**Hand-over after the visit to the restaurant supply group**

They want a countertop bowl cutter: a fixed bowl, a spinning knife and a lid, for mincing meat, chopping herbs and making pastes and sauces. Their customers are restaurant kitchens that make fresh batches all day. Expect 2,000 machines a year at a middle price, but it has to look and last like professional equipment.

What they need:
- At least 8 litres to the rim. It must run with 4.5 litres of thin liquid without leaking.
- Knife speed between 1,200 and 1,600 rpm, which their recipes assume. No layer thicker than 5 mm left uncut on floor or wall.
- Oil and spices go in while it runs, with no way for fingers to reach the knife.
- No start with the lid off. Once the cook begins to open it, the knife stands still within 1 second. Opening takes at most 50 N by hand.
- Bowl, knife and lid come off for washing without tools.
- It stands on a 600 mm deep worktop, under a shelf 500 mm up, in a gap 360 mm wide, all measured closed.
- 27 kg at most, as it is moved for cleaning.
- A 230 V, 50 Hz single-phase socket, at most 10 A when running.
- Five-minute runs through the day in a 35 °C kitchen. Splashed and wiped down daily: IP23. Safety and hygiene to EN 12852.
- Rough use: frozen meat jams the knife; people lift the whole machine by the bowl, so allow 200 N per hand; and they lean on anything that sticks out, so allow 100 N there.

The maker builds stainless kitchen equipment. Polishing hours are its bottleneck, and a dedicated tool must pay for itself at this volume.

## Design

**What the brief comes down to**

The knife needs about 1,400 rpm. At 10 A the socket gives 2,300 W, so I take a motor that draws 1,950 W (8.5 A at a power factor of 1) and delivers 1,500 W. A jam is the worst load on the drive. The motor's rated torque is 1,500 / 293 = 5.1 N m, and it starts with 1.7 times that. Geared 2:1 this gives 17 N m at the knife, so I design for 19 N m. That is a stalled knife: a sudden jam adds the rotor's momentum until the belt slips, and this peak must still be worked out.

**Where things stand on the worktop**

1. **The motor stands behind the bowl, not under it.** The motor is 254 mm long. Under the bowl, with 32 mm for feet and cover, 204 mm for the bowl on its runners and 105 mm for lid and lever, the machine would be 595 mm high. The shelf allows 500. Behind the bowl, with its shaft pointing down into a low base, it costs depth, which we have.

2. **A two-pole motor and a 2:1 ribbed belt.** A four-pole motor could run at 1,400 rpm with equal pulleys, but at this power it is a frame size larger and heavier. Pulleys of 50 and 100 mm turn 2,800 into 1,400 rpm. At rated load the belt pulls 5.1 / 0.025 = 204 N, about 20 N on each of ten ribs. A jack screw pushes an idler into the slack span; its bolt then clamps it.

3. **A welded 304 base and housing.** A cast base would need a large tool that 2,000 a year hardly repays. Deck, skirt and housing are 1.5 mm sheet. A 4 mm stepped plate under the deck carries both spindle and motor, so belt pull stays within one piece.

**Keeping 4.5 litres out of the bearings**

4. **A tube through the bowl's floor instead of a seal in the food.** A flush floor with a rubbing seal would allow a full bowl of liquid, but the seal would wear in the food and need cleaning. The welded tube is 42 mm wide and 112 mm high. The knife's hub hangs over it like a bell, with 2 mm of space all round. Liquid to the tube's top is 5.0 L with the knife in.

5. **A second line of defence below.** A slinger throws off what runs down the spindle, and a lip seal under it guards two 6205 bearings.

**The bowl and how it is held**

6. **A drawn bowl**, 304, 1.2 mm, 250 mm wide at the mouth and 199 mm high. Its blank is about 520 mm, twice the bowl's width, so it takes two draws.

7. **Separate jobs for centring, torque and hold.** The bearing housing's 38.2 mm nose centres the tube's 39 mm bore. Two runners under the bowl leave gaps for two pins on a 200 mm circle; a jam puts 19 / 0.2 = 95 N on each. Two bought toggle latches pull down with 300 N each. Lifting with 200 N per hand takes 200 N of this at each latch and leaves 200 N on the seat, which resist 200 × 0.1 = 20 N m. The motor's weight alone, well behind the handles, brings 12 × 9.81 × 0.236 = 28 N m and tips the bowl on its seat. So the latches must pull harder or sit further back before release.

**A knife that drops on and stays on**

8. **Two blades, opposite and at two heights**, 2 mm 420 steel at 53 HRC, 240 mm sweep, with 18 mm between them. The lower one runs 4.0 mm above the floor and 2.1 mm from the wall at its closest. The bevel is on top, so food presses the knife down.

9. **A cross pin drives the hub.** Ramps in the hub turn the knife until its slot finds the 6 mm pin, so the cook needn't aim. In a jam the pin carries a shear load of 19,000 / 20 = 950 N on each side, or 34 MPa. The lid's hand nut ends 2.8 mm above the hub, so the knife can't climb off the pin.

**Opening the lid without meeting the knife**

10. **One swinging lever clamps and interlocks.** The arm is 9 mm spring-hard 301 and presses on a knob with about 100 N (estimate). A cam on its post forces the lid switch open after 2° of swing, while the arm is still on the knob's flat. With 100 N up at the grip, the arm's thread root sees 100 × 272 / 53 = about 510 MPa, hence spring steel.

11. **A second switch for the lid itself.** The lever switch alone would allow a start with no lid. A coded magnet in the lid's rear block faces a safety switch in the housing, 9 mm away; its range is 15 mm.

12. **A brake in the motor.** Its 4 N m stop the rotor and knife in 0.0025 × 293 / 4 = 0.2 s, or 0.4 s with the brake's delay.

13. **A 36 mm feed tube** with a loose plug. Its mouth is 212 mm above the upper blade, beyond a finger's reach. The top of the turning hub is only 43 mm below the mouth, to one side, and a tube that ended in the lid would leave it within reach. So the tube runs 120 mm down from its mouth, as ISO 13857 asks behind a round opening this wide. It hangs 80 mm into the bowl, to just 7 mm above the centre tube's top, and is harder to wash; whether food spatters up it or clogs it is to be tested. The lid must rise 80 mm to come off, which takes its plug to 339 + 60 + 80 = 479 mm, still under the shelf.

**Cooling in a splashed housing**

14. **Air goes in at the back and out underneath.** The motor loses 450 W. For a 20 K rise it needs 450 / (1.2 × 1,005 × 20) = 0.019 m³/s. Ten inlet slots under a splash guard give 4,980 mm², so 3.8 m/s. A duct round the motor leads the air into the base, and 32 slots in the bottom cover let it out.

**Making, at 2,000 a year**

- Base, housing, covers and brackets: laser, press brake and TIG. Folds have an inner radius of about one thickness, with holes clear of them; the skirt's front corners and the air duct are rolled. Only visible and food-side pieces are polished.
- Bowl and steel lid liner: drawn, trimmed, pierced. Open shapes with generous radii.
- Lid: injection moulded copolyester, 3 mm walls with draft. The tool replaces a lot of joining.
- Knife hub: investment cast, so that its ramps and slot need no milling; then turned.
- Bearing housing: gravity die cast A356 with 2° draft; both bearing seats bored in one chucking.
- Spindle: turned 420, seal track hardened, seats ground.
- Pulleys, slinger, bush, knob, plug, post, grip: turned from bar.
- Blades: laser, hardened, ground.
- Lid gasket and feet: compression moulded. Foam gaskets and badge: steel-rule die.
- Handles and arm: wire bender.
- Bought: motor, belt, idler, bearings, seals, latches, switches, contactor, 24 V supply, capacitors, fasteners.

**Assembly**

1. Weld deck, plate, skirt, rails and duct; polish.
2. Build the spindle unit, raise it from below onto the plate's four studs, and fit its pulley.
3. Put the idler's bolt in its slot, as the motor will cover it. Lower in the motor; fit belt and idler, tension, clamp.
4. Weld the housing; fit bush, post, cam and switches. Lift it over the motor, seal and screw it down.
5. Fit capacitors, the wired back panel and the hatch.
6. Seat the finished bowl; fit and set the latches.
7. Fit bottom cover and feet.
8. Drop in the knife, lay on the lid, screw in the arm. Test earth, interlock and running.

**Check against the brief**

The lighter motor and the change to the latches aren't in the model below yet, and hold up its release.

| Target | Verdict |
|---|---|
| 8 L to the rim | Met: 9.4 L without the tube's space |
| 4.5 L of liquid | To be tested running, with the feed tube hanging in the bowl; at rest the centre tube's top stands at 5.0 L |
| 1,200 to 1,600 rpm | Met: 1,400 nominal |
| 5 mm uncut at most | Met: 4.0 mm at the floor, under 4 mm at the wall with the play of bowl and blades |
| Feeding while running | Met by distance: 36 mm opening, 212 mm above the blades, and a tube that runs 40 + 80 = 120 mm down from its mouth. The top of the turning hub, with two spanner flats, is only 43 mm below the mouth, to one side and outside the tube; finger contact there is to be tested |
| No start without lid | Two switches in series; to be tested |
| Knife still in 1 s | 0.4 s calculated; to be tested |
| Opening force 50 N | About 45 N estimated; to be tested |
| Strip without tools | No tools needed, but open: about 31 kg must first be lifted over to open worktop; changing blades needs spanners |
| 600 × 360 × 500 mm | Met: 532 (565 with the cord's bend) × 322 × 444 mm |
| 27 kg | **Missed: about 31 kg**, of which the brake motor is 12 |
| 10 A | 8.5 A at a power factor of 1, and 10 A at 0.85; to be tested |
| Five-minute runs at 35 °C, IP23, EN 12852 | To be tested |
| Jam, 200 N per hand, 100 N leaning | Pin 34 MPa without the rotor's momentum, handle 113 MPa, arm 510 MPa; to be tested. Lifting tips the bowl on its seat: missed until the latches change |
| Middle price, tools that pay for themselves, few polishing hours | Not costed; all three must be worked out for 2,000 a year before release |
| Lasting like professional equipment | Not shown: the life of bearings and belt, and the arm's fatigue at 100 × 163 / 53 = about 310 MPa per closing, must be worked out |

The motor's weight buys the quick stop, but over 4 kg must still come off, with the new drive counted in, and the scales must confirm it. I have to find a lighter motor that stops the knife as surely, also in a power cut, such as a permanent-magnet one whose drive corrects its power factor, to stay within 10 A, and limits its own torque in a jam to 19 N m at the knife; it will cost more.

A trade-off I accept: the latches close with only about 19 N (estimate), which feels light although they hold 300 N. The open lever reaches 340 mm to the right of the bowl's middle, but a 360 mm gap gives only 180 mm, so between tall neighbours the lid can't come off. The knife's top is 510 mm above the worktop when it leaves the spindle, so the machine must be pulled out from under a 500 mm shelf for stripping. A 600 mm worktop leaves only 35 mm for that before the machine, 565 mm deep with the cord's bend, juts over the edge, and further out it can tip off. So, as drawn, it must be lifted over to open worktop for stripping, and in such a gap for every batch, and the manual must say so. Whether the buyer can work like that is still to be asked; if not, the lever must open within the gap, and spindle and hub must be shorter.

design.py (build123d, millimetres) builds the pieces and their assembly, and ends with product, the parts list, where each made piece names the folder of its shop programs. Its other words: bodies: what moves as one, the first standing still; joins: how the copies of a body hold; joints: a tree, each at 0 in the pose drawn; after: joints that move first; holds_by: the pair that keeps a setting, or hand, or load; stops: copies that meet at the end of a range; couples: gears, screws, belts and cables; followers: pushed along until they touch; springs: their two ends; cables: drawn only; order: each copy with the way it comes from, and how far; show: about six seconds of the product at work; comes_out: pulls right out; pushed: stays until it is moved on; carries: the load of its use; yearly: how many are made in a year; spec: the ratings, loads, sizes and flows of such a product. Part 1 of 3:

FILE: design.py
"""Countertop bowl cutter, 9 litres: a 1.5 kW brake motor turns the knife at 1,400 rpm through a 2:1 ribbed belt."""

from math import acos, atan2, cos, degrees, radians, sin, tan

from build123d import *


# Base. The bowl's axis is the product's z axis.
SHEET, PLATE, COVER_T = 1.5, 4, 1
BASE_W, BASE_FRONT, BASE_BACK, BASE_R = 254, -130, 347, 48
BASE_Z, BASE_H = 32, 103
DECK_Z = BASE_Z + BASE_H
INNER_X = BASE_W / 2 - SHEET
CROSS_W, SPINE_W, STEP_Y, STEP_H, WINDOW_D, WINDOW_CIRCLE = 120, 130, 131, 53.5, 56, 170  # stiffening plate
RAIL_W = 21
FRONT_FOOT, REAR_FOOT, COVER_SCREW = (102, -103), (114, 334), (118, 115)
FOOT_D, FOOT_NECK, FOOT_H, STUD_SUNK = 40, 21, BASE_Z - COVER_T, 7
VENT_W, VENT_L, VENT_PITCH, VENT_ROWS, OUTLETS, OUTLET_X, OUTLET_Y = 5, 45, 12, 54, 4, 78, 90  # two banks of air outlets
BADGE_W, BADGE_H, BADGE_R, BADGE_T, BADGE_Z = 90, 21, 3, 0.5, 93

# Motor housing
HOOD_Y, HOOD_W, HOOD_L, HOOD_H, HOOD_FLAT, HOOD_SLOPE = 150, 244, 193, 240, 96, 36.5
LUG_W, LUG_L, LUG_T = 48, 30, 3
BUTTONS, BUTTON_TRAVEL, MUSHROOM_D, MUSHROOM_OUT, HOOD_EARTH = [(132, 170), (82, 200)], 2.5, 40, 35, (35, 165)  # start, stop and earth stud on the left wall
PANEL, PANEL_Z, HATCH, HATCH_DOWN, LAP, SCREW_EDGE, RIM_HOLE, FOAM_T, FOAM_SET = (238, 158), 84, (190, 96), 63, 12.5, 5.5, 4.5, 3, 2  # service covers on back and slope
INLET_W, INLET_L, INLET_PITCH, INLETS, INLET_Z = 8, 64, 11, 10, 116
GUARD_W, GUARD_OUT, GUARD_LOW, GUARD_KNEE, GUARD_RISE = 184, 30, 50, 147, 13
DUCT_D, DUCT_H, NOTCH_LOW, NOTCH_ANGLE = 160, 115, 25, 55
# x and height of the electric parts on the back panel
CONTACTOR, SUPPLY, OVERLOAD, GLAND, EARTH = (-82.5, 105), (82.5, 118), (-62, 36), (-30, 32), (5, 32)
DEVICE_HOLES = [(-17.5, -25), (17.5, 25)]  # a mini contactor's 35 x 50, and the power supply's
CAPACITORS, CAPACITOR_D, CAPACITOR_UP = [(98.5, 268, 95), (77, 303, 80)], 40, 8.5  # run and start: x and y on the deck, and length
BASE_EARTH, TAG_L, TAG_T, EARTH_NUT = (-50, 322), 14, 0.8, 4.7  # the base's earth stud, and ring terminals DIN 46234

# Bowl
BOWL_D, BOWL_H, BOWL_T, BOWL_TAPER, RIM_D = 250, 199, 1.2, 0.7, 268
FLOOR_R, RIM_R = 6, 3.6
TUBE_D, TUBE_WALL, TUBE_H = 42, 1.5, 112
RUNNER_W, RUNNER_H, RUNNER_CIRCLE, RUNNER_ARC, LOCATOR_ANGLE, LOCATOR_D, LOCATOR_L = 3, 5, 200, 174, 30, 8, 16
HANDLE_D, HANDLE_SPAN, HANDLE_Z, HANDLE_LEG, HANDLE_OUT, HANDLE_RISE, HANDLE_R = 7, 100, 118, 33, 38, 25, 18
BOWL_Z = DECK_Z + RUNNER_H
RIM_Z = BOWL_Z + BOWL_H

# Toggle latches, one on each side
LATCH_T, PIVOT_OUT, PIVOT_Z, PIVOT_D, CRANK, PAST_CENTRE, LATCH_OPEN = 2, 12.5, 128, 4, 13, 2, 160
BRACKET_W, BRACKET_SCREWS, BRACKET_BOSS = 15, (-9, -22), 4.5  # screwed on from inside the base
LEVER_W, LEVER_L, LEVER_OUT = 19.5, 56, 3
TRUNNION_D, JOURNAL_D = 8, 6
WIRE_D, EYE_SIDE, EYE_L, EYE_THREAD = 4, 30, 70, 24
KEEPER_Z, KEEPER_W, KEEPER_H, KEEPER_R, KEEPER_PITCH, KEEPER_UP, PAD_T = 31, 29, 12, 2.5, 16, 12, 3.5
HOOK_W, HOOK_OUT, HOOK_R, HOOK_FLARE, HOOK_PLAY = 10, 9.5, 3.5, 30, 0.05  # the eye is drawn just clear of the hook that it pulls on
DISCS_D, DISCS_L, LINK_GIVE = 10, 3.7, 0.35  # five disc springs 10 x 4.2 x 0.6, 4.25 high when free, pull the eye with 300 N and give as the lever goes over centre

# Lid; heights from the bowl's rim
LID_D, LID_WALL, LID_H, LID_FLAT_D, LID_SLOPE, BRIM_H, LID_LAP, DRAFT = 275, 3, 36, 126, 26, 7, 2, 1.5
KNOB_D, KNOB_TOP_D, KNOB_H = 32, 16, 6
KNOB_STEM, KNOB_HOLE, HOLD_D, HOLD_L, HOLD_THREAD = 24, 10.5, 24, 32, 22  # the knob screws into the hold-down
BLOCK_W, BLOCK_BACK, BLOCK_LOW, BLOCK_H, BLOCK_ANGLE, RIB_Y, RIB_L = 241, HOOD_Y - 4, 2, 29, 30, (79, 103), 15
NECK_X, NECK_D, NECK_BORE, NECK_H, NECK_LOW = -62, 43, 38.6, 40, 20
PLUG_H, PLUG_SPIGOT = 20, 15
LINER_T, LINER_D, FEED_D, FEED_L, LINER_HOLE, GASKET_LIP, GASKET_W = 1, 265, 38, 120, 38.3, 1.5, 6  # edge, feed tube and gasket of the steel liner
LIP_D, LIP_L = 256, 3.5  # the gasket's lip is drawn 0.4 into the bowl's mouth
MAGNET_AT, MAGNET, POTTING, SENSOR_HOLES = (-70, 138.5, 14), (25, 8, 12), 2, [(-11, 13), (11, 13)]  # the coded safety switch and its magnet

# Lid lever
POST_Y, POST_D, POST_H, SWING = 185, 38, 24, 90
STEM_D, STEM_FLATS, STEM_THREAD, BUSH_D, BUSH_FLANGE, BUSH_L = 18, 13, 13, 24, 3, 24
ARM_D, ARM_R, ARM_RISE, ARM_THREAD, ARM_SOCKET, NUT_FACE = 9, 40, 18.5, 22, 17, 17
ARM_SET = 3  # the arm is a spring, drawn as it sits: free, it lies so much lower at the knob, and so clamps the lid with about 100 N
ARM_KNEE, DIP_FROM, DIP_TO = 55, 25, -14  # y of the arm's bends
GRIP_D, GRIP_L, GRIP_TAPER, GRIP_OUT, GRIP_THREAD, GRIP_SOCKET = 26, 90, 63, 55, 15, 18
CAM_R, CAM_T, CAM_DROP, CAM_RAMP, LOBE_R, DETENT_DROP, PLUNGER_D = 31, 6, 2, 30, 6, 1.4, 7
YOKE_T, YOKE_W, YOKE_FRONT, YOKE_L, SWITCH_SET = 4, 78, 29, 82, 5  # switch bracket
BALL_D, SPRING_D, SPRING_WIRE, SPRING_L, SPRING_FREE = 8, 7.8, 1.4, 19, 23
DETENT_HEX, DETENT_HEAD, DETENT_THREAD, DETENT_NOSE, DETENT_RELIEF = 17, 16, 12, 11, 10.6
POST_Z = DECK_Z + HOOD_H + BUSH_FLANGE
ARM_DIP = POST_Z + (POST_H - ARM_D) / 2 - (RIM_Z + LID_H + KNOB_H)
STEM_L = BUSH_L + 0.2
STEM_END = 0.5 - STEM_L - CAM_T
CAM_Z = POST_Z - STEM_L - CAM_T / 2
YOKE_Z = DECK_Z + HOOD_H - SHEET
YOKE_X = YOKE_W / 2 + YOKE_T
BALL_X = CAM_R - DETENT_DROP + BALL_D / 2
SPRING_X = BALL_X + ((BALL_D / 2) ** 2 - (SPRING_D / 2 - SPRING_WIRE) ** 2) ** 0.5
DETENT_FLOOR = SPRING_X + SPRING_L - YOKE_X

# Drive. The motor's face is IEC 80 B14, the pulleys' grooves are ISO 9982 PJ for a 10 PJ 723 belt
MOTOR_Y, MOTOR_D, MOTOR_L, COWL_LOW, MOTOR_SPIGOT, MOTOR_PCD, MOTOR_SHAFT, SHAFT_L = 236, 156, 254, 162, 80, 100, 19, 40
SMALL_D, LARGE_D, PULLEY_W, PULLEY_HUB, PULLEY_BOSS, SMALL_L, LARGE_L = 50, 100, 26, 40, 32, 36, 24
RIBS, RIB_PITCH, RIB_ANGLE, RIB_DEPTH, RIB_ROOT, BELT_BACK, BELT_Z = 10, 2.34, 40, 2.1, 0.4, 1.8, 52
IDLER_X, IDLER_Y, IDLER_SLOT, IDLER_D, IDLER_HUB_W, IDLER_HUB_D, IDLER_HOLE = -24, 155, (-52, -4), 50, 12, 20, 8.5  # on the slack span; the slot takes belts of 711 to 741
SQUARE_W, SQUARE_L, RECESS_D, RECESS_H = 8.4, 5, 13, 2.5  # the square neck of the idler's bolt DIN 603 M8, and its room in the spacer
JACK_Z, JACK_L, JACK_LUG = 72, 60, (24, 14, 6)
KEY, KEYWAY, KEY_SUNK, KEY_ROOM, SHORT_KEY, LONG_KEY = 6, 6.04, 3.5, 2.8, 18, 32  # DIN 6885
BEARING_BORE, BEARING_D, BEARING_W, BEARING_GAP = 25, 52, 15, 18  # 6205-2RS
SLEEVE_BORE, SLEEVE_L = 46, BEARING_GAP - 0.2
SEAL_BORE, SEAL_D, SEAL_W = 22, 30, 7
FLANGE_D, FLANGE_T, FLANGE_PCD, FLANGE_HOLE, BARREL_D, BARREL_L, CAST_DRAFT = 104, 10, 88, 8.5, 64, 62, 2
NOSE_D, NOSE_H, RING_D, RING_H, SEAT_TOP, WAVE_H = 38.2, 20, 33.5, 6, -8.5, 2
SPINDLE_D, SPINDLE_THREAD, COLLAR_D, TIP_L, DRIVE_D, DRIVE_L = 20, 17, 30, 4, 6, 30
KNIFE_GAP, DRIVE_UP, SOCKET = 2, 141, 174  # the hub over the bowl's floor; the drive pin and the spindle's tip over the hub's mouth
HUB_Z = BOWL_Z + BOWL_T + KNIFE_GAP
PLATE_Z = DECK_Z - SHEET - PLATE
MOTOR_Z = DECK_Z - SHEET - STEP_H
SEAT_LOW = SEAT_TOP - 2 * BEARING_W - BEARING_GAP
LARGE_TOP = PLATE_Z + SEAT_LOW - BELT_Z
IDLER_SPACER = MOTOR_Z - PLATE - BELT_Z - IDLER_HUB_W / 2
SPINDLE_Z = BELT_Z + LARGE_TOP - LARGE_L + 0.5
SPINDLE_L = HUB_Z + SOCKET - SPINDLE_Z
COLLAR_LOW = PLATE_Z + SEAT_LOW + BEARING_W - SPINDLE_Z
COLLAR_TOP, TIP_LOW, DRIVE_Z = COLLAR_LOW + BEARING_GAP, SPINDLE_L - TIP_L, HUB_Z + DRIVE_UP - SPINDLE_Z
SLINGER_Z = PLATE_Z + NOSE_H + RING_H + 1.5
TRACK_LOW, TRACK_TOP = COLLAR_TOP + BEARING_W + 1, SLINGER_Z - SPINDLE_Z
# The spindle's ground seats for pulley, bearings (k5) and lip seal: diameter, from, to
SEATS = [(SPINDLE_D - 0.02, 0, LARGE_L), (BEARING_BORE + 0.01, LARGE_L, COLLAR_LOW), (BEARING_BORE + 0.01, COLLAR_TOP, TRACK_LOW), (SEAL_BORE, TRACK_LOW, TRACK_TOP)]
SLINGER_D, SLINGER_H, SLINGER_GROOVE = 37.5, 10, (23.2, 3, 5.7)
CLIP_GROOVE = (55, SEAT_LOW - 2, SEAT_LOW + 0.15)  # DIN 472

# Knife
SWEEP, BLADE_T, BLADE_EYE, BLADE_FLATS, BLADE_PLAY, BLADE_RING, BEVEL = 240, 2, 56, 52.4, 0.6, 74, 15
EDGE_R, EDGE_ARC, BACK_R = 75, 80, 50
HUB_D, HUB_FLANGE, HUB_BORE, HUB_ROOM, HUB_BARREL, HUB_WAIST, HUB_NECK, HUB_FLATS, HUB_L = 66, 2, 46, 112, 49.6, 38, 28, 22, 193
HUB_THREAD, SPACER_H, NUT_H, NUT_D, NUT_FLATS, NUT_RIM, NUT_RECESS = 52, 18, 15, 64, 60, 5, 1.5
FUNNEL_D, FUNNEL_SLOPE, DRIVE_PLAY = 32, 40, 0.5
BLADE_LEVELS = (HUB_FLANGE, HUB_FLANGE + BLADE_T + SPACER_H)
NUT_LEVEL = BLADE_LEVELS[1] + BLADE_T
HUB_SEAT, HUB_RELIEF, NUT_TOP = NUT_LEVEL + 0.5, 2, NUT_LEVEL + NUT_H

TAP_DRILL, TAP_ROOM, WASHER_T = {4: 3.3, 5: 4.2, 6: 5, 8: 6.8, 10: 8.5}, 4, 1.6
CUT, KEEP = Mode.SUBTRACT, Mode.INTERSECT
LOW = (Align.CENTER, Align.CENTER, Align.MIN)
DOWN, OUT = Rot(180, 0, 0), Rot(0, 90, 0)
BEHIND = Pos(0, 0, -SHEET) * DOWN


def polar(r, angle):
    return Vector(r * cos(radians(angle)), r * sin(radians(angle)))


def run(length, angle):
    """How far a face that leans by the angle runs sideways over the length."""
    return length * tan(radians(angle))


def wall_r(z):
    """The bowl's outside radius at a height above its underside."""
    return BOWL_D / 2 + BOWL_T - run(BOWL_H - z, BOWL_TAPER)


def outside_back(x, z):
    """A place on the back panel, facing out."""
    return Pos(x, HOOD_L + FOAM_SET + SHEET, z) * Rot(-90, 0, 0)


def inside_back(x, z):
    return outside_back(x, z) * BEHIND


def left_wall(y, z):
    return Pos(-HOOD_W / 2, y, z) * Rot(0, -90, 0)


def rim_screws(size, middles):
    """In a cover's corners, and in the middle of these edges."""
    return [(i * (size[0] / 2 - SCREW_EDGE), k * (size[1] / 2 - SCREW_EDGE)) for i, k in [(-1, -1), (1, -1), (1, 1), (-1, 1), *middles]]


# Patterns and places
FEET = [(side * x, y) for side in (1, -1) for x, y in (FRONT_FOOT, REAR_FOOT)]
COVER_SCREWS = [(side * COVER_SCREW[0], COVER_SCREW[1]) for side in (1, -1)]
LUGS = [(side * (HOOD_W / 2 - SHEET - LUG_W / 2), HOOD_Y + y) for side in (1, -1) for y in (SHEET + LUG_L / 2, HOOD_L - SHEET - LUG_L / 2)]
LOCATORS = [polar(RUNNER_CIRCLE / 2, LOCATOR_ANGLE + a) for a in (0, 180)]
STUDS = [polar(FLANGE_PCD / 2, a) for a in range(45, 360, 90)]
MOTOR_HOLES = [polar(MOTOR_PCD / 2, a) for a in range(45, 360, 90)]
CAM_HOLES = [(19, 19), (-13, -13)]  # hold the cam while its rim is milled; the first then takes its earth stud
GROOVES = [(k - (RIBS - 1) / 2) * RIB_PITCH for k in range(RIBS)]
SIDES = [Rot(0, 0, 0), Rot(0, 0, 180)]
KEEPER_AT = Pos(wall_r(KEEPER_Z), 0, BOWL_Z + KEEPER_Z) * Rot(0, BOWL_TAPER, 0) * Pos(PAD_T, 0, 0)
KEEPER_SCREWS = [Pos(LATCH_T, y, KEEPER_UP) * OUT for y in (-KEEPER_PITCH / 2, KEEPER_PITCH / 2)]
PAD_R = wall_r(KEEPER_Z + KEEPER_UP)
HANDLE_X = ((wall_r(HANDLE_Z) + HANDLE_D / 2) ** 2 - (HANDLE_SPAN / 2) ** 2) ** 0.5
PIVOT = Vector(BASE_W / 2 + PIVOT_OUT, 0, PIVOT_Z)
BRACKET_HOLES = [Pos(-PIVOT_OUT, 0, z) * OUT for z in BRACKET_SCREWS]
TRUNNION = PIVOT - (PAST_CENTRE, 0, CRANK)
HOOK = (KEEPER_AT * Pos(HOOK_OUT, 0, HOOK_PLAY)).position
EYE_LEAN = Rot(0, degrees(atan2(HOOK.X - TRUNNION.X, HOOK.Z - TRUNNION.Z)), 0)
DISCS_AT = [side * Pos(TRUNNION) * EYE_LEAN * DOWN * Pos(0, 0, TRUNNION_D / 2) for side in SIDES]
HOOD_AT = Pos(0, HOOD_Y, DECK_Z)
MOTOR_AT = Pos(0, MOTOR_Y, MOTOR_Z)
IDLER_AT = Pos(IDLER_X, IDLER_Y, BELT_Z)
JACK_AT = Pos(-SPINE_W / 2, IDLER_Y, JACK_Z) * Rot(0, -90, 0)
BUTTONS_AT = [left_wall(*at) for at in BUTTONS]
SLOPE_AT = Pos(0, HOOD_FLAT, HOOD_H) * Rot(-HOOD_SLOPE, 0, 0)
PANEL_AT, HATCH_AT = Pos(0, HOOD_L, PANEL_Z) * Rot(-90, 0, 0), SLOPE_AT * Pos(0, HATCH_DOWN)
PANEL_SCREWS, HATCH_SCREWS = rim_screws(PANEL, [(-1, 0), (1, 0), (0, 1)]), rim_screws(HATCH, [(0, -1), (0, 1)])
RIM_SCREWS = [at * Pos(xy) for at, screws in ((PANEL_AT, PANEL_SCREWS), (HATCH_AT, HATCH_SCREWS)) for xy in screws]
CONTACTOR_AT, SUPPLY_AT = (HOOD_AT * inside_back(*at) for at in (CONTACTOR, SUPPLY))
OVERLOAD_AT = HOOD_AT * outside_back(*OVERLOAD) * Pos(0, 0, -SHEET)
CAPACITORS_AT = [Pos(x, y, DECK_Z + CAPACITOR_UP + length) for x, y, length in CAPACITORS]
ARM_AT = Pos(0, POST_Y, POST_Z + POST_H / 2)
SWITCH_AT = Pos(-YOKE_X - SWITCH_SET, POST_Y, CAM_Z) * Rot(0, 90, 0)  # its two nuts set it to trip at 0.6 of lift: 2 degrees of swing, with the arm still on the knob's flat
SENSOR_AT = Pos(MAGNET_AT[0], HOOD_Y + SHEET, RIM_Z + MAGNET_AT[2] + MAGNET[2] / 2) * Rot(-90, 0, 0)
# Earth studs on back panel, base, housing and cam: place, wall, the nut under the ring terminals, and the angles of these
EARTHS = [(HOOD_AT * inside_back(*EARTH), SHEET, EARTH_NUT, (140, 40, 90)), (Pos(*BASE_EARTH, DECK_Z), SHEET, EARTH_NUT, (10, 215, 170)),
          (HOOD_AT * left_wall(*HOOD_EARTH) * BEHIND, SHEET, EARTH_NUT, (180, 0)),
          (Pos(0, POST_Y, CAM_Z - CAM_T / 2) * Pos(*CAM_HOLES[0]) * Rot(180, 0, 0), CAM_T, 0, (-45,))]
TAGS_AT = [at * Pos(0, 0, z + k * TAG_T) * Rot(0, 0, a) for at, _, z, angles in EARTHS for k, a in enumerate(angles)]
CLIP_AT, CLIP_EYE = HOOD_AT * SLOPE_AT * Pos(-22, 15) * BEHIND, Pos(0, 0, 4) * OUT
LIP_LINE = [Vector(LIP_D / 2, GASKET_LIP / 2) + polar(length, 225) for length in (0, LIP_L)]
PLUG_AT = Pos(-90, 400, 18.5) * Rot(0, 90, 0)

# Centre lines of the bent rods
HANDLE_PATH = [Vector(x, side * HANDLE_SPAN / 2, z) for side in (-1, 1) for x, z in [(0, 0), (0, HANDLE_LEG), (HANDLE_OUT, HANDLE_LEG + HANDLE_RISE)][::-side]]
EYE_APEX = Vector(0, 0, -run(EYE_SIDE / 2, 60))
EYE_PATH = [Vector(0, 0, -EYE_L), EYE_APEX, Vector(0, -EYE_SIDE / 2, 0), Vector(0, EYE_SIDE / 2, 0), EYE_APEX + Vector(0, 5, 0).rotate(Axis.X, 60)]
ARM_PATH = [Vector(0, ARM_SOCKET - 3 - NUT_FACE, 0), Vector(0, ARM_KNEE - POST_Y, 0), *(Vector(0, y - POST_Y, -ARM_DIP) for y in (DIP_FROM, DIP_TO))]
GRIP_AT = Pos(ARM_PATH[-1]) * Rot(90 - ARM_RISE, 0, 0) * Pos(0, 0, GRIP_OUT)
ARM_PATH.append((GRIP_AT * Pos(0, 0, GRIP_THREAD)).position)


# Features
def rod(d, z0, z1, mode=Mode.ADD):
    with Locations((0, 0, z0)):
        Cylinder(d / 2, z1 - z0, align=LOW, mode=mode)


def bore(d, z0, z1):
    rod(d, z0, z1, CUT)


def tapped_hole(d, depth):
    bore(d, 0, depth)
    bore(TAP_DRILL[d], 0, depth + TAP_ROOM)


def flats(across, z0, z1):
    """Two flats that face along y."""
    with Locations((0, across, z0), (0, -across, z0)):
        Box(2 * across, across, z1 - z0, align=LOW, mode=CUT)


def keyway(d, z0, z1):
    with Locations((0, 0, z0)):
        Box(d / 2 + KEY_ROOM, KEYWAY, z1 - z0, align=(Align.MIN, Align.CENTER, Align.MIN), mode=CUT)


def rect(x0, y0, x1, y1, mode=Mode.ADD):
    with Locations((x0, y0)):
        Rectangle(x1 - x0, y1 - y0, align=Align.MIN, mode=mode)

def rims(part, *rings):
    """The round edges with these diameters and heights."""
    circles = part.edges().filter_by(GeomType.CIRCLE)
    return [e for e in circles for d, z in rings if abs(e.radius - d / 2) + abs(e.arc_center - Vector(0, 0, z)) < 0.06]


def hexagon(across, z=0):
    with BuildSketch(Plane.XY.offset(z)) as s:
        RegularPolygon(across / 2, 6, major_radius=False)
    return s.sketch


def half_section(*points):
    with BuildSketch(Plane.XZ) as s:
        Polygon(*points)
    return s.sketch


def key_seat(d, z, length):
    with BuildSketch(Plane.YZ.offset(d / 2 - KEY_SUNK)) as s, Locations((0, z)):
        SlotOverall(length, KEY, rotation=90)
    return s.sketch


def folded(points, t, radius=None):
    """The section of a bent sheet, from its middle line; the inner radius is one thickness unless given."""
    with BuildSketch() as s:
        with BuildLine():
            FilletPolyline(points, radius=(radius or t) + t / 2)
        trace(line_width=t)
    return s.sketch


def bent_rod(points, d, radius):
    with BuildPart() as p:
        with BuildLine():
            FilletPolyline(points, radius=radius)
        with BuildSketch(Plane(points[0], z_dir=points[1] - points[0])):
            Circle(d / 2)
        sweep()
    return p.part

# Base
def base_plan(inset):
    with BuildSketch() as s:
        rect(inset - BASE_W / 2, BASE_FRONT + inset, BASE_W / 2 - inset, BASE_BACK - inset)
        fillet(s.vertices().group_by(Axis.Y)[0], BASE_R - inset)
    return s.sketch


def make_skirt():
    """Weld beads are ground flush outside and are not drawn"""
    x, y = (BASE_W - SHEET) / 2, BASE_FRONT + SHEET / 2
    with BuildPart() as p:
        with BuildSketch():
            add(folded([(-x, BASE_BACK), (-x, y), (x, y), (x, BASE_BACK)], SHEET, BASE_R - SHEET))
        extrude(amount=BASE_H)
        fillet(p.edges().filter_by(Axis.X).group_by(Axis.Y)[-1].group_by(Axis.Z)[-1], 2 * SHEET)
        with BuildSketch(Plane.YZ), Locations([(0, PIVOT_Z + z - BASE_Z) for z in BRACKET_SCREWS]):
            Circle(4.3 / 2)
        extrude(amount=BASE_W, both=True, mode=CUT)
    return p.part


def make_deck():
    y, z = BASE_BACK - SHEET / 2, -SHEET / 2
    with BuildPart() as p:
        with BuildSketch(Plane.YZ):
            add(folded([(BASE_FRONT + SHEET, z), (y, z), (y, -BASE_H)], SHEET))
        extrude(amount=INNER_X, both=True)
        fillet(p.edges().filter_by(Axis.Z).group_by(Axis.Y)[0], BASE_R - SHEET)
        with BuildSketch():  # openings under bowl and housing
            Circle(NOSE_D / 2 + 0.5)
            with Locations(BASE_EARTH):
                Circle(5.5 / 2)
            with Locations(LOCATORS):
                Circle(LOCATOR_D / 2 + 0.1)
            with Locations(LUGS):
                Circle(7 / 2)
            with Locations([at[:2] for at in CAPACITORS]):
                Circle(10.5 / 2)  # for weld nuts DIN 929 M8
            with Locations((0, MOTOR_Y)):
                Circle(DUCT_D / 2)
        extrude(amount=-SHEET, mode=CUT)
    return p.part


def make_stiffening_plate():
    """Carries the spindle under the deck, and steps down to the motor and the idler's slot."""
    z = PLATE / 2
    with BuildPart() as p:
        with BuildSketch(Plane.YZ):
            add(folded([(0, z), (STEP_Y, z), (STEP_Y, z - STEP_H), (BASE_BACK - SHEET, z - STEP_H)], PLATE))
        extrude(amount=SPINE_W / 2, both=True)
        Box(2 * INNER_X, CROSS_W, PLATE, align=LOW)
        fillet(p.edges().filter_by(Axis.Z).sort_by_distance((0, CROSS_W / 2, z))[:2], 12)
        bore(NOSE_D + 13, 0, PLATE)
        with PolarLocations(WINDOW_CIRCLE / 2, 3, angular_range=270):
            bore(WINDOW_D, 0, PLATE)
        with Locations(LOCATORS):
            bore(LOCATOR_D + 0.2, 0, PLATE)
        with BuildSketch(Plane.XY.offset(-STEP_H)):
            SlotCenterPoint((sum(IDLER_SLOT) / 2, IDLER_Y), (IDLER_SLOT[1], IDLER_Y), 8.8)  # holds the square neck of a bolt DIN 603 M8
            with Locations((0, MOTOR_Y)):
                Circle(MOTOR_SPIGOT / 2 + 0.25)
                with Locations(MOTOR_HOLES):
                    Circle(6.6 / 2)
        extrude(amount=PLATE, mode=CUT)
    return p.part


def make_jack_lug():
    """Welded to the plate's edge; its screw pushes the idler into the belt."""
    width, height, t = JACK_LUG
    with BuildPart() as p:
        with BuildSketch(), Locations((MOTOR_Z - JACK_Z - height / 2, 0)):
            RectangleRounded(height, width, 2)
        extrude(amount=t)
        bore(6, 0, t)
    return p.part


def make_air_duct():
    """Stands round the motor's fins up to its cowl, so that the fan draws from the housing and blows into the base. The notch takes the terminal box."""
    with BuildPart() as p:
        add(ring(DUCT_D, DUCT_D + 2 * COVER_T, DUCT_H))
        with BuildSketch(Plane.XY.offset(NOTCH_LOW)):
            Polygon((0, 0), polar(DUCT_D, 180 - NOTCH_ANGLE / 2), polar(DUCT_D, 180 + NOTCH_ANGLE / 2))
        extrude(amount=DUCT_H, mode=CUT)
    return p.part


def make_foot_rail():
    with BuildPart() as p:
        with BuildSketch() as s:
            rect(INNER_X - RAIL_W, BASE_FRONT, BASE_W, BASE_BACK)
            with Locations(FRONT_FOOT):
                Circle(RAIL_W - 2)
            add(base_plan(SHEET), mode=KEEP)
            fillet(s.vertices().sort_by(Axis.X)[0], 3)
        extrude(amount=PLATE)
        with Locations(FRONT_FOOT, REAR_FOOT):
            bore(10.5, 0, PLATE)  # for weld nuts DIN 929 M8
        with Locations(COVER_SCREW):
            bore(4, 0, PLATE)
    return p.part


def make_bottom_cover():
    with BuildPart() as p:
        with BuildSketch() as s:
            add(base_plan(2 * SHEET))
            fillet(s.vertices().group_by(Axis.Y)[-1], 4)
            with Locations(FEET):
                Circle(9 / 2, mode=CUT)
            with Locations(COVER_SCREWS):
                Circle(5 / 2, mode=CUT)
            with Locations((OUTLET_X, OUTLET_Y), (-OUTLET_X, OUTLET_Y)), GridLocations(VENT_PITCH, VENT_ROWS, OUTLETS, OUTLETS):
                SlotOverall(VENT_L, VENT_W, rotation=90, mode=CUT)
        extrude(amount=COVER_T)
    return p.part


def make_foot():
    with BuildPart() as p:
        revolve(half_section((0, 8), (7, 8), (13, 0), (FOOT_D / 2, 0), (FOOT_D / 2, 5), (FOOT_NECK / 2, 20), (FOOT_NECK / 2, FOOT_H), (0, FOOT_H)))
        fillet(rims(p, (FOOT_D, 5), (FOOT_NECK, 20)), 5)
        with Locations(Pos(0, 0, FOOT_H - STUD_SUNK) * Rot(180, 0, 0)):
            add(hex_bolt(8, 20), mode=CUT)
    return p.part


def make_badge():
    with BuildPart() as p:
        with BuildSketch():
            RectangleRounded(BADGE_W, BADGE_H, BADGE_R)
        extrude(amount=BADGE_T)
    return p.part


# Motor housing
def hood_line(inset):
    """Top, slope and back, seen from the side."""
    top, knee, back = HOOD_H - inset, HOOD_FLAT - run(inset, HOOD_SLOPE / 2), HOOD_L - inset
    return [(2 * inset, top), (knee, top), (back, top - run(back - knee, HOOD_SLOPE)), (back, 0)]


def make_hood_shell():
    x, y = (HOOD_W - SHEET) / 2, SHEET / 2
    with BuildPart() as p:
        with BuildSketch():
            add(folded([(-x, HOOD_L), (-x, y), (x, y), (x, HOOD_L)], SHEET))
        extrude(amount=HOOD_H)
        with BuildSketch(Plane.YZ) as side:
            Polygon((0, 0), *hood_line(0))
            fillet(side.vertices().sort_by_distance((HOOD_L, HOOD_H))[:2], 2 * SHEET)
        extrude(amount=HOOD_W, both=True, mode=KEEP)
        with Locations(BUTTONS_AT):
            bore(22.5, -SHEET, 0)  # IEC 60947-5-1 D22
        with Locations(left_wall(*HOOD_EARTH)):
            bore(5.5, -SHEET, 0)
    return p.part


def make_hood_top():
    with BuildPart() as p:
        with BuildSketch(Plane.YZ):
            add(folded(hood_line(SHEET / 2), SHEET))
        extrude(amount=HOOD_W / 2 - SHEET, both=True)
        fillet(p.edges().filter_by(Axis.Z).group_by(Axis.Y)[0], SHEET)
        with Locations((0, POST_Y - HOOD_Y, HOOD_H)):
            bore(BUSH_D + 1, -SHEET, 0)
        for at, (width, height) in ((PANEL_AT, PANEL), (HATCH_AT, HATCH)):
            with BuildSketch(Plane(at)):
                RectangleRounded(width - 2 * LAP, height - 2 * LAP, SCREW_EDGE)
            extrude(amount=-SHEET, mode=CUT)
        with Locations(RIM_SCREWS):
            bore(6, -SHEET, 0)  # for weld nuts DIN 929 M4
    return p.part


def cover(size, screws, t=SHEET):
    with BuildPart() as p:
        with BuildSketch():
            RectangleRounded(*size, SCREW_EDGE)
            with Locations(screws):
                Circle(RIM_HOLE / 2, mode=CUT)
        extrude(amount=t)
    return p.part


def cover_gasket(size, screws):
    """Closed-cell foam, which the screws squeeze by a third."""
    with BuildPart() as p:
        add(cover(size, screws, FOAM_T))
        with BuildSketch():
            RectangleRounded(size[0] - 2 * LAP, size[1] - 2 * LAP, SCREW_EDGE)
        extrude(amount=FOAM_T, mode=CUT)
    return p.part


def make_back_panel():
    """Carries the switchgear and the cord, and opens the way to capacitors and terminal box."""
    with BuildPart() as p:
        add(cover(PANEL, PANEL_SCREWS))
        with BuildSketch():
            for d, (x, z) in [(10.5, OVERLOAD), (16.5, GLAND), (5.5, EARTH)]:
                with Locations((x, PANEL_Z - z)):
                    Circle(d / 2)
            with Locations((0, PANEL_Z - INLET_Z)), GridLocations(INLET_PITCH, 0, INLETS, 1):
                SlotOverall(INLET_L, INLET_W, rotation=90)
        extrude(amount=SHEET, mode=CUT)
    return p.part


def make_panel_gasket():
    return cover_gasket(PANEL, PANEL_SCREWS)


def make_hatch():
    """Opens the way to lid switch, detent and the motor's brake."""
    return cover(HATCH, HATCH_SCREWS)


def make_hatch_gasket():
    return cover_gasket(HATCH, HATCH_SCREWS)


def make_splash_guard():
    """Covers the air inlets and is open only at the bottom; its two corners are welded shut."""
    t = COVER_T
    x, z, height = (GUARD_W - t) / 2, GUARD_OUT - t / 2, GUARD_KNEE - GUARD_LOW
    with BuildPart() as p:
        with BuildSketch(Plane.XZ):
            add(folded([(-x, 0), (-x, z), (x, z), (x, 0)], t))
        extrude(amount=-height)
        with BuildSketch(Plane.YZ):
            add(folded([(height, z), (-3 * t, z), (-GUARD_RISE, t / 5)], t))
        extrude(amount=x - 1.5 * t, both=True)
        with BuildSketch(Plane.YZ.offset(x), Plane.YZ.offset(-x)):
            Polygon((0, 0), (0, z - 3 * t), (-4 * t, z - 3 * t), (-GUARD_RISE, 0))
        extrude(amount=t / 2, both=True)
    return p.part


def make_hood_lug():
    with BuildPart() as p:
        with BuildSketch():
            RectangleRounded(LUG_W, LUG_L, 3)
        extrude(amount=LUG_T)
        bore(8, 0, LUG_T)  # for a weld nut DIN 929 M6
    return p.part


# Bowl
def bowl_form(outside, reach=RIM_D / 2):
    """All that lies within the bowl's inside or outside skin."""
    t = BOWL_T * outside
    floor, rim = (wall_r(BOWL_T - t) - BOWL_T + t, BOWL_T - t), (wall_r(BOWL_H - t) - BOWL_T + t, BOWL_H - t)
    with BuildPart() as p:
        with BuildSketch(Plane.XZ) as s:
            Polygon((0, floor[1]), floor, rim, (reach, rim[1]), (reach, BOWL_H + 20), (0, BOWL_H + 20))
            fillet(s.vertices().sort_by_distance(floor)[0], FLOOR_R + t)
            fillet(s.vertices().sort_by_distance(rim)[0], RIM_R + BOWL_T - t)
        revolve()
    return p.part


def make_bowl():
    with BuildPart() as p:
        add(bowl_form(True))
        add(bowl_form(False), mode=CUT)
        bore(TUBE_D + 0.2, 0, BOWL_T)
    return p.part


def make_centre_tube():
    return ring(TUBE_D - 2 * TUBE_WALL, TUBE_D, TUBE_H)


def make_bowl_runner():
    """Two make the bowl's foot ring. The gaps between them drop over the locators and take the knife's torque; at any other angle the bowl stands too high for the lever."""
    with BuildPart() as p:
        with BuildSketch(Plane.XZ), Locations((RUNNER_CIRCLE / 2, 0)):
            Rectangle(RUNNER_W, RUNNER_H)
        revolve(revolution_arc=RUNNER_ARC)
    return p.part


def make_keeper_pad():
    """Hollowed to the bowl's wall and welded all round, so that the keeper's screws need no hole in the bowl."""
    with BuildPart() as p:
        with BuildSketch():
            RectangleRounded(KEEPER_W, KEEPER_H, KEEPER_R)
        extrude(amount=2 * PAD_T)
        with Locations(Pos(0, 0, PAD_T + PAD_R) * Rot(90, 0, 0)):
            bore(2 * PAD_R, -KEEPER_H, KEEPER_H)
        with GridLocations(KEEPER_PITCH, 0, 2, 1):
            bore(4, 0, 2 * PAD_T)
    return p.part


def make_handle():
    return bent_rod(HANDLE_PATH, HANDLE_D, HANDLE_R)


# Toggle latches, bought whole with their keepers
def make_keeper():
    t, r = LATCH_T, HOOK_R + LATCH_T / 2
    low = Vector(HOOK_OUT, HOOK_R - WIRE_D / 2) + polar(r, 225) + polar(run(r, (135 - HOOK_FLARE) / 2), -45)
    with BuildPart() as p:
        with BuildSketch(Plane.XZ):
            add(folded([(t / 2, KEEPER_UP), (t / 2, low.Y + low.X - t / 2), low, low + polar(8, 90 - HOOK_FLARE)], t, HOOK_R))
        extrude(amount=HOOK_W / 2, both=True)
        with BuildSketch(Plane.YZ), Locations((0, KEEPER_UP)):
            RectangleRounded(KEEPER_W, KEEPER_H, KEEPER_R)
        extrude(amount=t)
        with Locations(KEEPER_SCREWS):
            bore(4.3, -t, 0)
    return p.part


def make_latch_bracket():
    """Its ears carry the lever on two rivets, and its low edges stop the trunnion past centre."""
    x, y, ear, low = LATCH_T / 2 - PIVOT_OUT, (BRACKET_W - LATCH_T) / 2, 5.5, -28
    with BuildPart() as p:
        with BuildSketch(Plane.XY.offset(low)):
            add(folded([(ear + 1, -y), (x, -y), (x, y), (ear + 1, y)], LATCH_T))
        extrude(amount=ear - low)
        with BuildSketch(Plane.XZ):
            rect(-PIVOT_OUT, low, -PAST_CENTRE - TRUNNION_D / 2, ear)
            rect(-PIVOT_OUT, -ear, 0, ear)
            Circle(ear)
        extrude(amount=BRACKET_W, both=True, mode=KEEP)
        with Locations(BRACKET_HOLES):
            rod(7, 0, BRACKET_BOSS)
            bore(4, 0, BRACKET_BOSS)
        with Locations([Rot(a, 0, 0) * Pos(0, 0, LEVER_W / 2 + 0.1) for a in (90, -90)]):
            add(rivet(2 * LATCH_T))
    return p.part


def make_latch_lever():
    x, y, r, web, knee = LEVER_OUT - LATCH_T / 2, (LEVER_W - LATCH_T) / 2, 6, -33, -42
    tail = (x + 7, -LEVER_L)
    with BuildPart() as p:
        with BuildSketch(Plane.XZ.offset(y), Plane.XZ.offset(-y)):
            Circle(r)
            Polygon((-r, 0), (-r - PAST_CENTRE, -CRANK), (x - r, knee), tail, (x, knee), (LEVER_OUT, web), (r, 0))
            Circle(PIVOT_D / 2 + 0.05, mode=CUT)
            with Locations((-PAST_CENTRE, -CRANK)):
                Circle(JOURNAL_D / 2 + 0.05, mode=CUT)
        extrude(amount=LATCH_T / 2, both=True)
        with BuildSketch(Plane.XZ):
            add(folded([(x, web), (x, knee), tail], LATCH_T, 15))
        extrude(amount=LEVER_W / 2, both=True)
    return p.part


def make_trunnion():
    with BuildPart() as p:
        rod(TRUNNION_D, -BRACKET_W / 2, BRACKET_W / 2)
        rod(JOURNAL_D, -LEVER_W / 2, LEVER_W / 2)
        with Locations(Rot(90, 0, 0)):
            bore(WIRE_D + 0.1, -TRUNNION_D, TRUNNION_D)
    return p.part


def make_eye_bolt():
    """Slides in the trunnion; its self-locking nut sets the pull."""
    return bent_rod(EYE_PATH, WIRE_D, WIRE_D)


# Lid
def cone_r(inset, z):
    """The radius at a height of the lid's cone, so far under its outside."""
    return LID_FLAT_D / 2 + run(LID_H - z, 90 - LID_SLOPE) - inset / sin(radians(LID_SLOPE))


def dome_form(inset):
    top, brim, edge = LID_H - inset, BRIM_H - inset, LID_D / 2 - inset
    corners = [(edge, brim), (cone_r(inset, brim), brim), (cone_r(inset, top), top)]
    with BuildPart() as p:
        with BuildSketch(Plane.XZ) as s:
            Polygon((0, -LID_LAP), (edge + run(brim + LID_LAP, DRAFT), -LID_LAP), *corners, (0, top))
            for corner, r in zip(corners, (3.3 - inset, 2 + inset, 8 - inset)):
                fillet(s.vertices().sort_by_distance(corner)[0], r)
        revolve()
    return p.part


def block_form(inset, low):
    """The rear block, which stands just off the housing and keeps the lid from turning."""
    x, y, apex = BLOCK_W / 2 - inset, BLOCK_BACK - inset, inset / cos(radians(BLOCK_ANGLE))
    with BuildPart() as p:
        with BuildSketch(Plane.XY.offset(low)):
            Polygon((0, apex), (x, apex + run(x, BLOCK_ANGLE)), (x, y), (-x, y), (-x, apex + run(x, BLOCK_ANGLE)))
        extrude(amount=BLOCK_H - inset - low)
        draft(p.faces().filter_by(Axis.Z, reverse=True), Plane.XY.offset(BLOCK_H - inset), DRAFT)
        fillet(p.edges().filter_by_position(Axis.Z, low + 1, LID_H), 3.5 - inset)
    return p.part


def neck_form():
    with BuildPart() as p, Locations((NECK_X, 0, NECK_LOW)):
        Cone(NECK_D / 2 + run(NECK_H - NECK_LOW, DRAFT / 2), NECK_D / 2, NECK_H - NECK_LOW, align=LOW)
    return p.part


def feed_hole():
    with BuildPart() as p, Locations((NECK_X, 0, NECK_LOW)):
        Cone(NECK_BORE / 2, NECK_BORE / 2 + run(NECK_H - NECK_LOW, DRAFT / 2), NECK_H - NECK_LOW, align=LOW)
    return p.part


def block_ribs():
    """Ribs stiffen the block's sides; from the front pair, a curved wall carries the skirt on round the gasket."""
    roof, r = BLOCK_H - LID_WALL, LID_D / 2 - LID_WALL + run(BRIM_H - LID_WALL + LID_LAP, DRAFT)
    height = roof + LID_LAP
    with BuildPart() as wall:
        with Locations((0, 0, -LID_LAP)):
            Cone(r + 1.3, r + 1.3 + run(height, DRAFT / 2), height, align=LOW)
        split(bisect_by=Plane((0, RIB_Y[0], roof), z_dir=(0, 1, run(1, DRAFT / 2))))
    with BuildPart() as p:
        with BuildSketch(Plane.YZ), Locations([(y, roof) for y in RIB_Y]):
            Trapezoid(2.2, roof - BLOCK_LOW, 90 - DRAFT / 2, rotation=180, align=(Align.CENTER, Align.MIN))
        extrude(amount=BLOCK_W, both=True)
        with BuildSketch():
            Rectangle(BLOCK_W - 2 * RIB_L, LID_D)
        extrude(amount=roof, taper=DRAFT, mode=CUT)
        add(wall.part)
        with Locations((0, 0, -LID_LAP)):
            Cone(r, r - run(height, DRAFT), height, align=LOW, mode=CUT)
    return p.part


def make_lid():
    """Clear, over a steel liner that unscrews for washing; the magnet in its block tells the safety switch that it is on."""
    with BuildPart() as room:
        add(block_form(LID_WALL, -LID_LAP))
        add(block_ribs(), mode=CUT)
        for grow, lean, mode in ((2, -DRAFT / 2, CUT), (0.3, DRAFT / 2, Mode.ADD)):
            with BuildSketch(Plane(Pos(MAGNET_AT)).offset(-POTTING)):
                Rectangle(MAGNET[0] + 2 * grow, MAGNET[1] + 2 * grow)
            extrude(amount=MAGNET[2] + POTTING, taper=lean, mode=mode)
        add(dome_form(LID_WALL))
    with BuildPart() as p:
        add([dome_form(0), block_form(0, BLOCK_LOW), neck_form()])
        add([room.part, feed_hole()], mode=CUT)
        bore(KNOB_HOLE, 0, LID_H)
    return p.part


def make_lid_knob():
    """The arm rides up its round flank onto the flat."""
    r, flat = KNOB_D / 2, KNOB_TOP_D / 2
    with BuildPart() as p:
        with BuildSketch(Plane.XZ):
            with BuildLine():
                Polyline((r, 0), (0, 0), (0, KNOB_H), (flat, KNOB_H))
                TangentArc((flat, KNOB_H), (r, 0), tangent=(1, 0))
            make_face()
        revolve()
        rod(10, -KNOB_STEM, 0)
        chamfer(rims(p, (10, -KNOB_STEM)), 1)
    return p.part

def make_hold_down():
    """The liner's hand nut. It ends 3 over the knife hub: the knife can't climb off its pin, and the lid can't shut on a knife that isn't home."""
    with BuildPart() as p:
        rod(HOLD_D, 0, HOLD_L)
        fillet(rims(p, (HOLD_D, HOLD_L)), 4)
        tapped_hole(10, HOLD_THREAD)
    return p.part

def liner_form(under, reach=LINER_D / 2):
    """All that lies below the liner's upper or under skin."""
    t = LINER_T * under
    inset, brim = LID_WALL + t, GASKET_LIP + LINER_T - t
    knee, heel = (cone_r(inset, LID_H - inset), LID_H - inset), (cone_r(inset, brim), brim)
    with BuildPart() as p:
        with BuildSketch(Plane.XZ) as s:
            Polygon((0, -20), (reach, -20), (reach, brim), heel, knee, (0, knee[1]))
            fillet(s.vertices().sort_by_distance(knee)[0], 6 - t)
            fillet(s.vertices().sort_by_distance(heel)[0], 5 + t)
        revolve()
    return p.part


def make_lid_liner():
    with BuildPart() as p:
        add(liner_form(False))
        add(liner_form(True), mode=CUT)
        with Locations((NECK_X, 0)):
            bore(LINER_HOLE, 0, LID_H)
        bore(KNOB_HOLE, 0, LID_H)
    return p.part


def make_feed_tube():
    """Welded into the liner, so that no food gets between liner and lid. Its length keeps fingers off the turning hub."""
    return ring(FEED_D - 2 * LINER_T, FEED_D, FEED_L)


def make_lid_gasket():
    """A channel that is stretched over the liner's edge, with a lip that the bowl's mouth bends aside"""
    r, t, top = LID_D / 2 - LID_WALL, GASKET_LIP, 2 * GASKET_LIP + LINER_T
    with BuildPart() as p:
        with BuildSketch(Plane.XZ) as s:
            add(folded([(LINER_D / 2, t / 2), *LIP_LINE], t))
            rect(LINER_D / 2, 0, r, top)
            rect(r - GASKET_W, top - t, r, top)
            fillet(s.vertices().group_by(Axis.X)[-1], t)
        revolve()
    return p.part


def make_feed_plug():
    spigot = FEED_D - 2 * LINER_T - 0.5
    with BuildPart() as p:
        rod(NECK_D, 0, PLUG_H)
        rod(spigot, -PLUG_SPIGOT, 0)
        fillet(rims(p, (NECK_D, PLUG_H)), 4)
        chamfer(rims(p, (spigot, -PLUG_SPIGOT)), 1)
    return p.part


# Lid lever
def make_post():
    with BuildPart() as p:
        rod(POST_D, 0, POST_H)
        rod(STEM_D - 0.06, STEM_END, 0)
        chamfer(rims(p, (POST_D, POST_H)), 1)
        chamfer(rims(p, (POST_D, 0), (STEM_D - 0.06, STEM_END)), 0.5)
        with Locations(Rot(0, 0, 0), Rot(0, 0, 90)):
            flats(STEM_FLATS - 0.1, STEM_END, -STEM_L)
        with Locations((0, 0, STEM_END)):
            tapped_hole(6, STEM_THREAD)
        with Locations(Pos(0, -NUT_FACE, POST_H / 2) * Rot(-90, 0, 0)):
            bore(20, -POST_D, 0)
            tapped_hole(10, ARM_SOCKET)
    return p.part


def make_arm():
    with BuildPart() as p:
        add(bent_rod(ARM_PATH, ARM_D, ARM_R))
        with Locations(Pos(ARM_PATH[0]) * Rot(90, 0, 0)):
            rod(10, 0, ARM_THREAD)
        with Locations(GRIP_AT):
            rod(10, 0, GRIP_THREAD)
    return p.part


def make_grip():
    r = GRIP_D / 2
    with BuildPart() as p:
        with BuildSketch(Plane.XZ):
            with BuildLine():
                Polyline((r, GRIP_TAPER), (r, GRIP_L), (0, GRIP_L), (0, 0), (7, 0), (9.5, 5))
                TangentArc((r, GRIP_TAPER), (9.5, 5), tangent=(0, -1))
            make_face()
        revolve()
        fillet(rims(p, (GRIP_D, GRIP_L)), 1.5)
        tapped_hole(10, GRIP_SOCKET)
    return p.part


def make_post_bush():
    low = BUSH_FLANGE - BUSH_L
    with BuildPart() as p:
        rod(POST_D - 4, 0, BUSH_FLANGE)
        rod(BUSH_D, low, 0)
        chamfer(rims(p, (BUSH_D, low)), 1)
        bore(STEM_D, low, BUSH_FLANGE)
    return p.part


def make_switch_bracket():
    """Welded under the housing's top, it carries the bush, and its legs stop the cam's lobe."""
    x, z, low = YOKE_X - YOKE_T / 2, -YOKE_T / 2, CAM_Z - YOKE_Z - 13
    with BuildPart() as p:
        with BuildSketch(Plane.XZ.offset(YOKE_FRONT)):
            add(folded([(-x, low), (-x, z), (x, z), (x, low)], YOKE_T))
        extrude(amount=-YOKE_L)
        fillet(p.edges().filter_by(Axis.X).group_by(Axis.Z)[0], 8)
        bore(BUSH_D + 0.3, -YOKE_T, 0)
        with Locations(Pos(0, 0, CAM_Z - YOKE_Z) * Rot(0, 90, 0)):
            bore(12.3, -YOKE_X, YOKE_X)
    return p.part


def make_cam():
    """Its rim forces the lid switch open, but for one notch, on whose ramp the plunger rests; two more take the detent ball."""
    lobe, ramp = YOKE_W / 2 - LOBE_R, polar(1, 90 + CAM_RAMP)
    notch = polar(CAM_R - CAM_DROP + PLUNGER_D / 2, 180) + polar(0.5, 180 + CAM_RAMP) - ramp
    with BuildPart() as p:
        with BuildSketch() as s:
            Circle(CAM_R)
            SlotCenterPoint((lobe / 2, lobe / 2), (lobe, lobe), 2 * LOBE_R)
            fillet(s.vertices().sort_by_distance(polar(CAM_R, 45))[:2], 4)
            SlotCenterPoint(notch + ramp * 5, notch, PLUNGER_D + 1, mode=CUT)
            with Locations([polar(BALL_X + 0.2, a) for a in (0, -SWING)]):
                Circle(BALL_D / 2 + 0.2, mode=CUT)
        extrude(amount=CAM_T)
        with BuildSketch():
            RectangleRounded(STEM_FLATS + 0.15, STEM_FLATS + 0.15, 0.5)
            with Locations(CAM_HOLES):
                Circle(5.5 / 2)
        extrude(amount=CAM_T, mode=CUT)
    return p.part


def make_detent_body():
    with BuildPart() as p:
        extrude(hexagon(DETENT_HEX), DETENT_HEAD)
        rod(DETENT_THREAD, -DETENT_NOSE, 0)
        chamfer(rims(p, (DETENT_THREAD, -DETENT_NOSE)), 0.7)
        bore(BALL_D + 0.2, -DETENT_NOSE, DETENT_FLOOR)
        add(Pos(0, 0, -1) * ring(DETENT_RELIEF, DETENT_THREAD, 1), mode=CUT)
    return p.part


def make_detent_spring():
    return ring(SPRING_D - 2 * SPRING_WIRE, SPRING_D, SPRING_L)


# Drive
def taper(d, z0, z1, mode=Mode.ADD):
    """A cast round: of this diameter at z1, and wider toward z0."""
    revolve(half_section((0, z0), (d / 2 + run(abs(z1 - z0), CAST_DRAFT), z0), (d / 2, z1), (0, z1)), mode=mode)


def make_bearing_housing():
    """Its nose centres the bowl and lifts the lip seal above the deck. Both outer rings slide into its H7 bore, between a wave washer and the circlip."""
    top = NOSE_H + RING_H
    with BuildPart() as p:
        rod(FLANGE_D, -FLANGE_T, 0)
        taper(BARREL_D, -FLANGE_T, -BARREL_L)
        fillet(p.edges().filter_by(GeomType.CIRCLE).sort_by(SortBy.RADIUS)[1], 3)
        rod(NOSE_D, 0, NOSE_H)
        rod(RING_D, NOSE_H, top)
        chamfer(rims(p, (NOSE_D, NOSE_H)), 1.5)
        bore(BEARING_D + 0.01, -BARREL_L, SEAT_TOP + WAVE_H)
        bore(SEAL_BORE + 2, SEAT_TOP, top)
        bore(SEAL_D, top - SEAL_W, top)
        bore(*CLIP_GROOVE)
        chamfer(rims(p, (BEARING_D, -BARREL_L), (SEAL_D, top)), 0.5)
        with Locations(STUDS):
            bore(FLANGE_HOLE, -FLANGE_T, 0)
    return p.part


def make_bearing_spacer():
    """Backs the upper outer ring. It is just short of the collar, so that the wave washer takes up the balls' play."""
    return ring(SLEEVE_BORE, BEARING_D - 0.2, SLEEVE_L)


def turned_spindle(stock):
    """Stock is what the seats have on each side before they are ground."""
    with BuildPart() as p:
        rod(COLLAR_D, COLLAR_LOW, COLLAR_TOP)
        for d, z0, z1 in SEATS:
            rod(d + 2 * stock, z0, z1)
        rod(SPINDLE_D - 0.06, TRACK_TOP, TIP_LOW)
        rod(14, TIP_LOW, SPINDLE_L)
        chamfer(rims(p, (SPINDLE_D, TIP_LOW)), 2)
        chamfer(rims(p, (14, SPINDLE_L)), 0.5)
        chamfer(rims(p, *[(d + 2 * stock, z0 if z0 < COLLAR_LOW else z1) for d, z0, z1 in SEATS]), 0.4 + stock)
    return p.part


def make_spindle():
    with BuildPart() as p:
        add(turned_spindle(0))
        with Locations(Pos(0, 0, DRIVE_Z) * OUT):
            bore(DRIVE_D - 0.02, -SPINDLE_D, SPINDLE_D)
        extrude(key_seat(SPINDLE_D, LARGE_L / 2, SHORT_KEY), KEY, mode=CUT)
        tapped_hole(8, SPINDLE_THREAD)
    return p.part


def make_slinger():
    """Turns with the spindle; its skirt hangs over the housing's ring."""
    r = SLINGER_D / 2
    with BuildPart() as p:
        revolve(half_section((0, -RING_H), (r, -RING_H), (r, 3), (r - 5, SLINGER_H), (0, SLINGER_H)))
        bore(RING_D + 1, -RING_H, 0)
        bore(SPINDLE_D, 0, SLINGER_H)
        bore(*SLINGER_GROOVE)
    return p.part


def rib_line(d, depth):
    """The zigzag of the PJ profile as radius and height, about the belt's middle."""
    mouth = RIB_ROOT / 2 + run(RIB_DEPTH, RIB_ANGLE / 2)
    root = mouth - run(depth, RIB_ANGLE / 2)
    return [(d / 2 - deep, groove + z) for groove in GROOVES for deep, z in ((0, -mouth), (depth, -root), (depth, root), (0, mouth))]


def pulley_rim(d):
    z = PULLEY_W / 2
    return half_section((0, -z), (d / 2, -z), *rib_line(d, RIB_DEPTH), (d / 2, z), (0, z))


def make_motor_pulley():
    low, top = -PULLEY_W / 2, SMALL_L - PULLEY_W / 2
    with BuildPart() as p:
        revolve(pulley_rim(SMALL_D))
        rod(PULLEY_HUB, 0, top)
        bore(MOTOR_SHAFT, low, top)
        keyway(MOTOR_SHAFT, low, top)
        with Locations(Pos(0, 0, SMALL_L / 2) * Rot(0, 90, 0)):
            bore(5, 0, PULLEY_HUB / 2)
    return p.part


def make_spindle_pulley():
    """Its boss clamps the lower bearing on the spindle's collar, and the bolt's head lies in its dish."""
    low, top = LARGE_TOP - LARGE_L, LARGE_TOP
    with BuildPart() as p:
        revolve(pulley_rim(LARGE_D))
        rod(PULLEY_BOSS, 0, top)
        bore(LARGE_D - 16, -PULLEY_W, low)
        bore(SPINDLE_D, low, top)
        keyway(SPINDLE_D, low, top)
    return p.part


def make_idler_spacer():
    """The bolt's square neck is longer than the plate is thick; the recess clears it, so that the nut clamps the spacer on the plate."""
    with BuildPart() as p:
        add(ring(IDLER_HOLE, IDLER_HUB_D, IDLER_SPACER))
        bore(RECESS_D, IDLER_SPACER - RECESS_H, IDLER_SPACER)
    return p.part
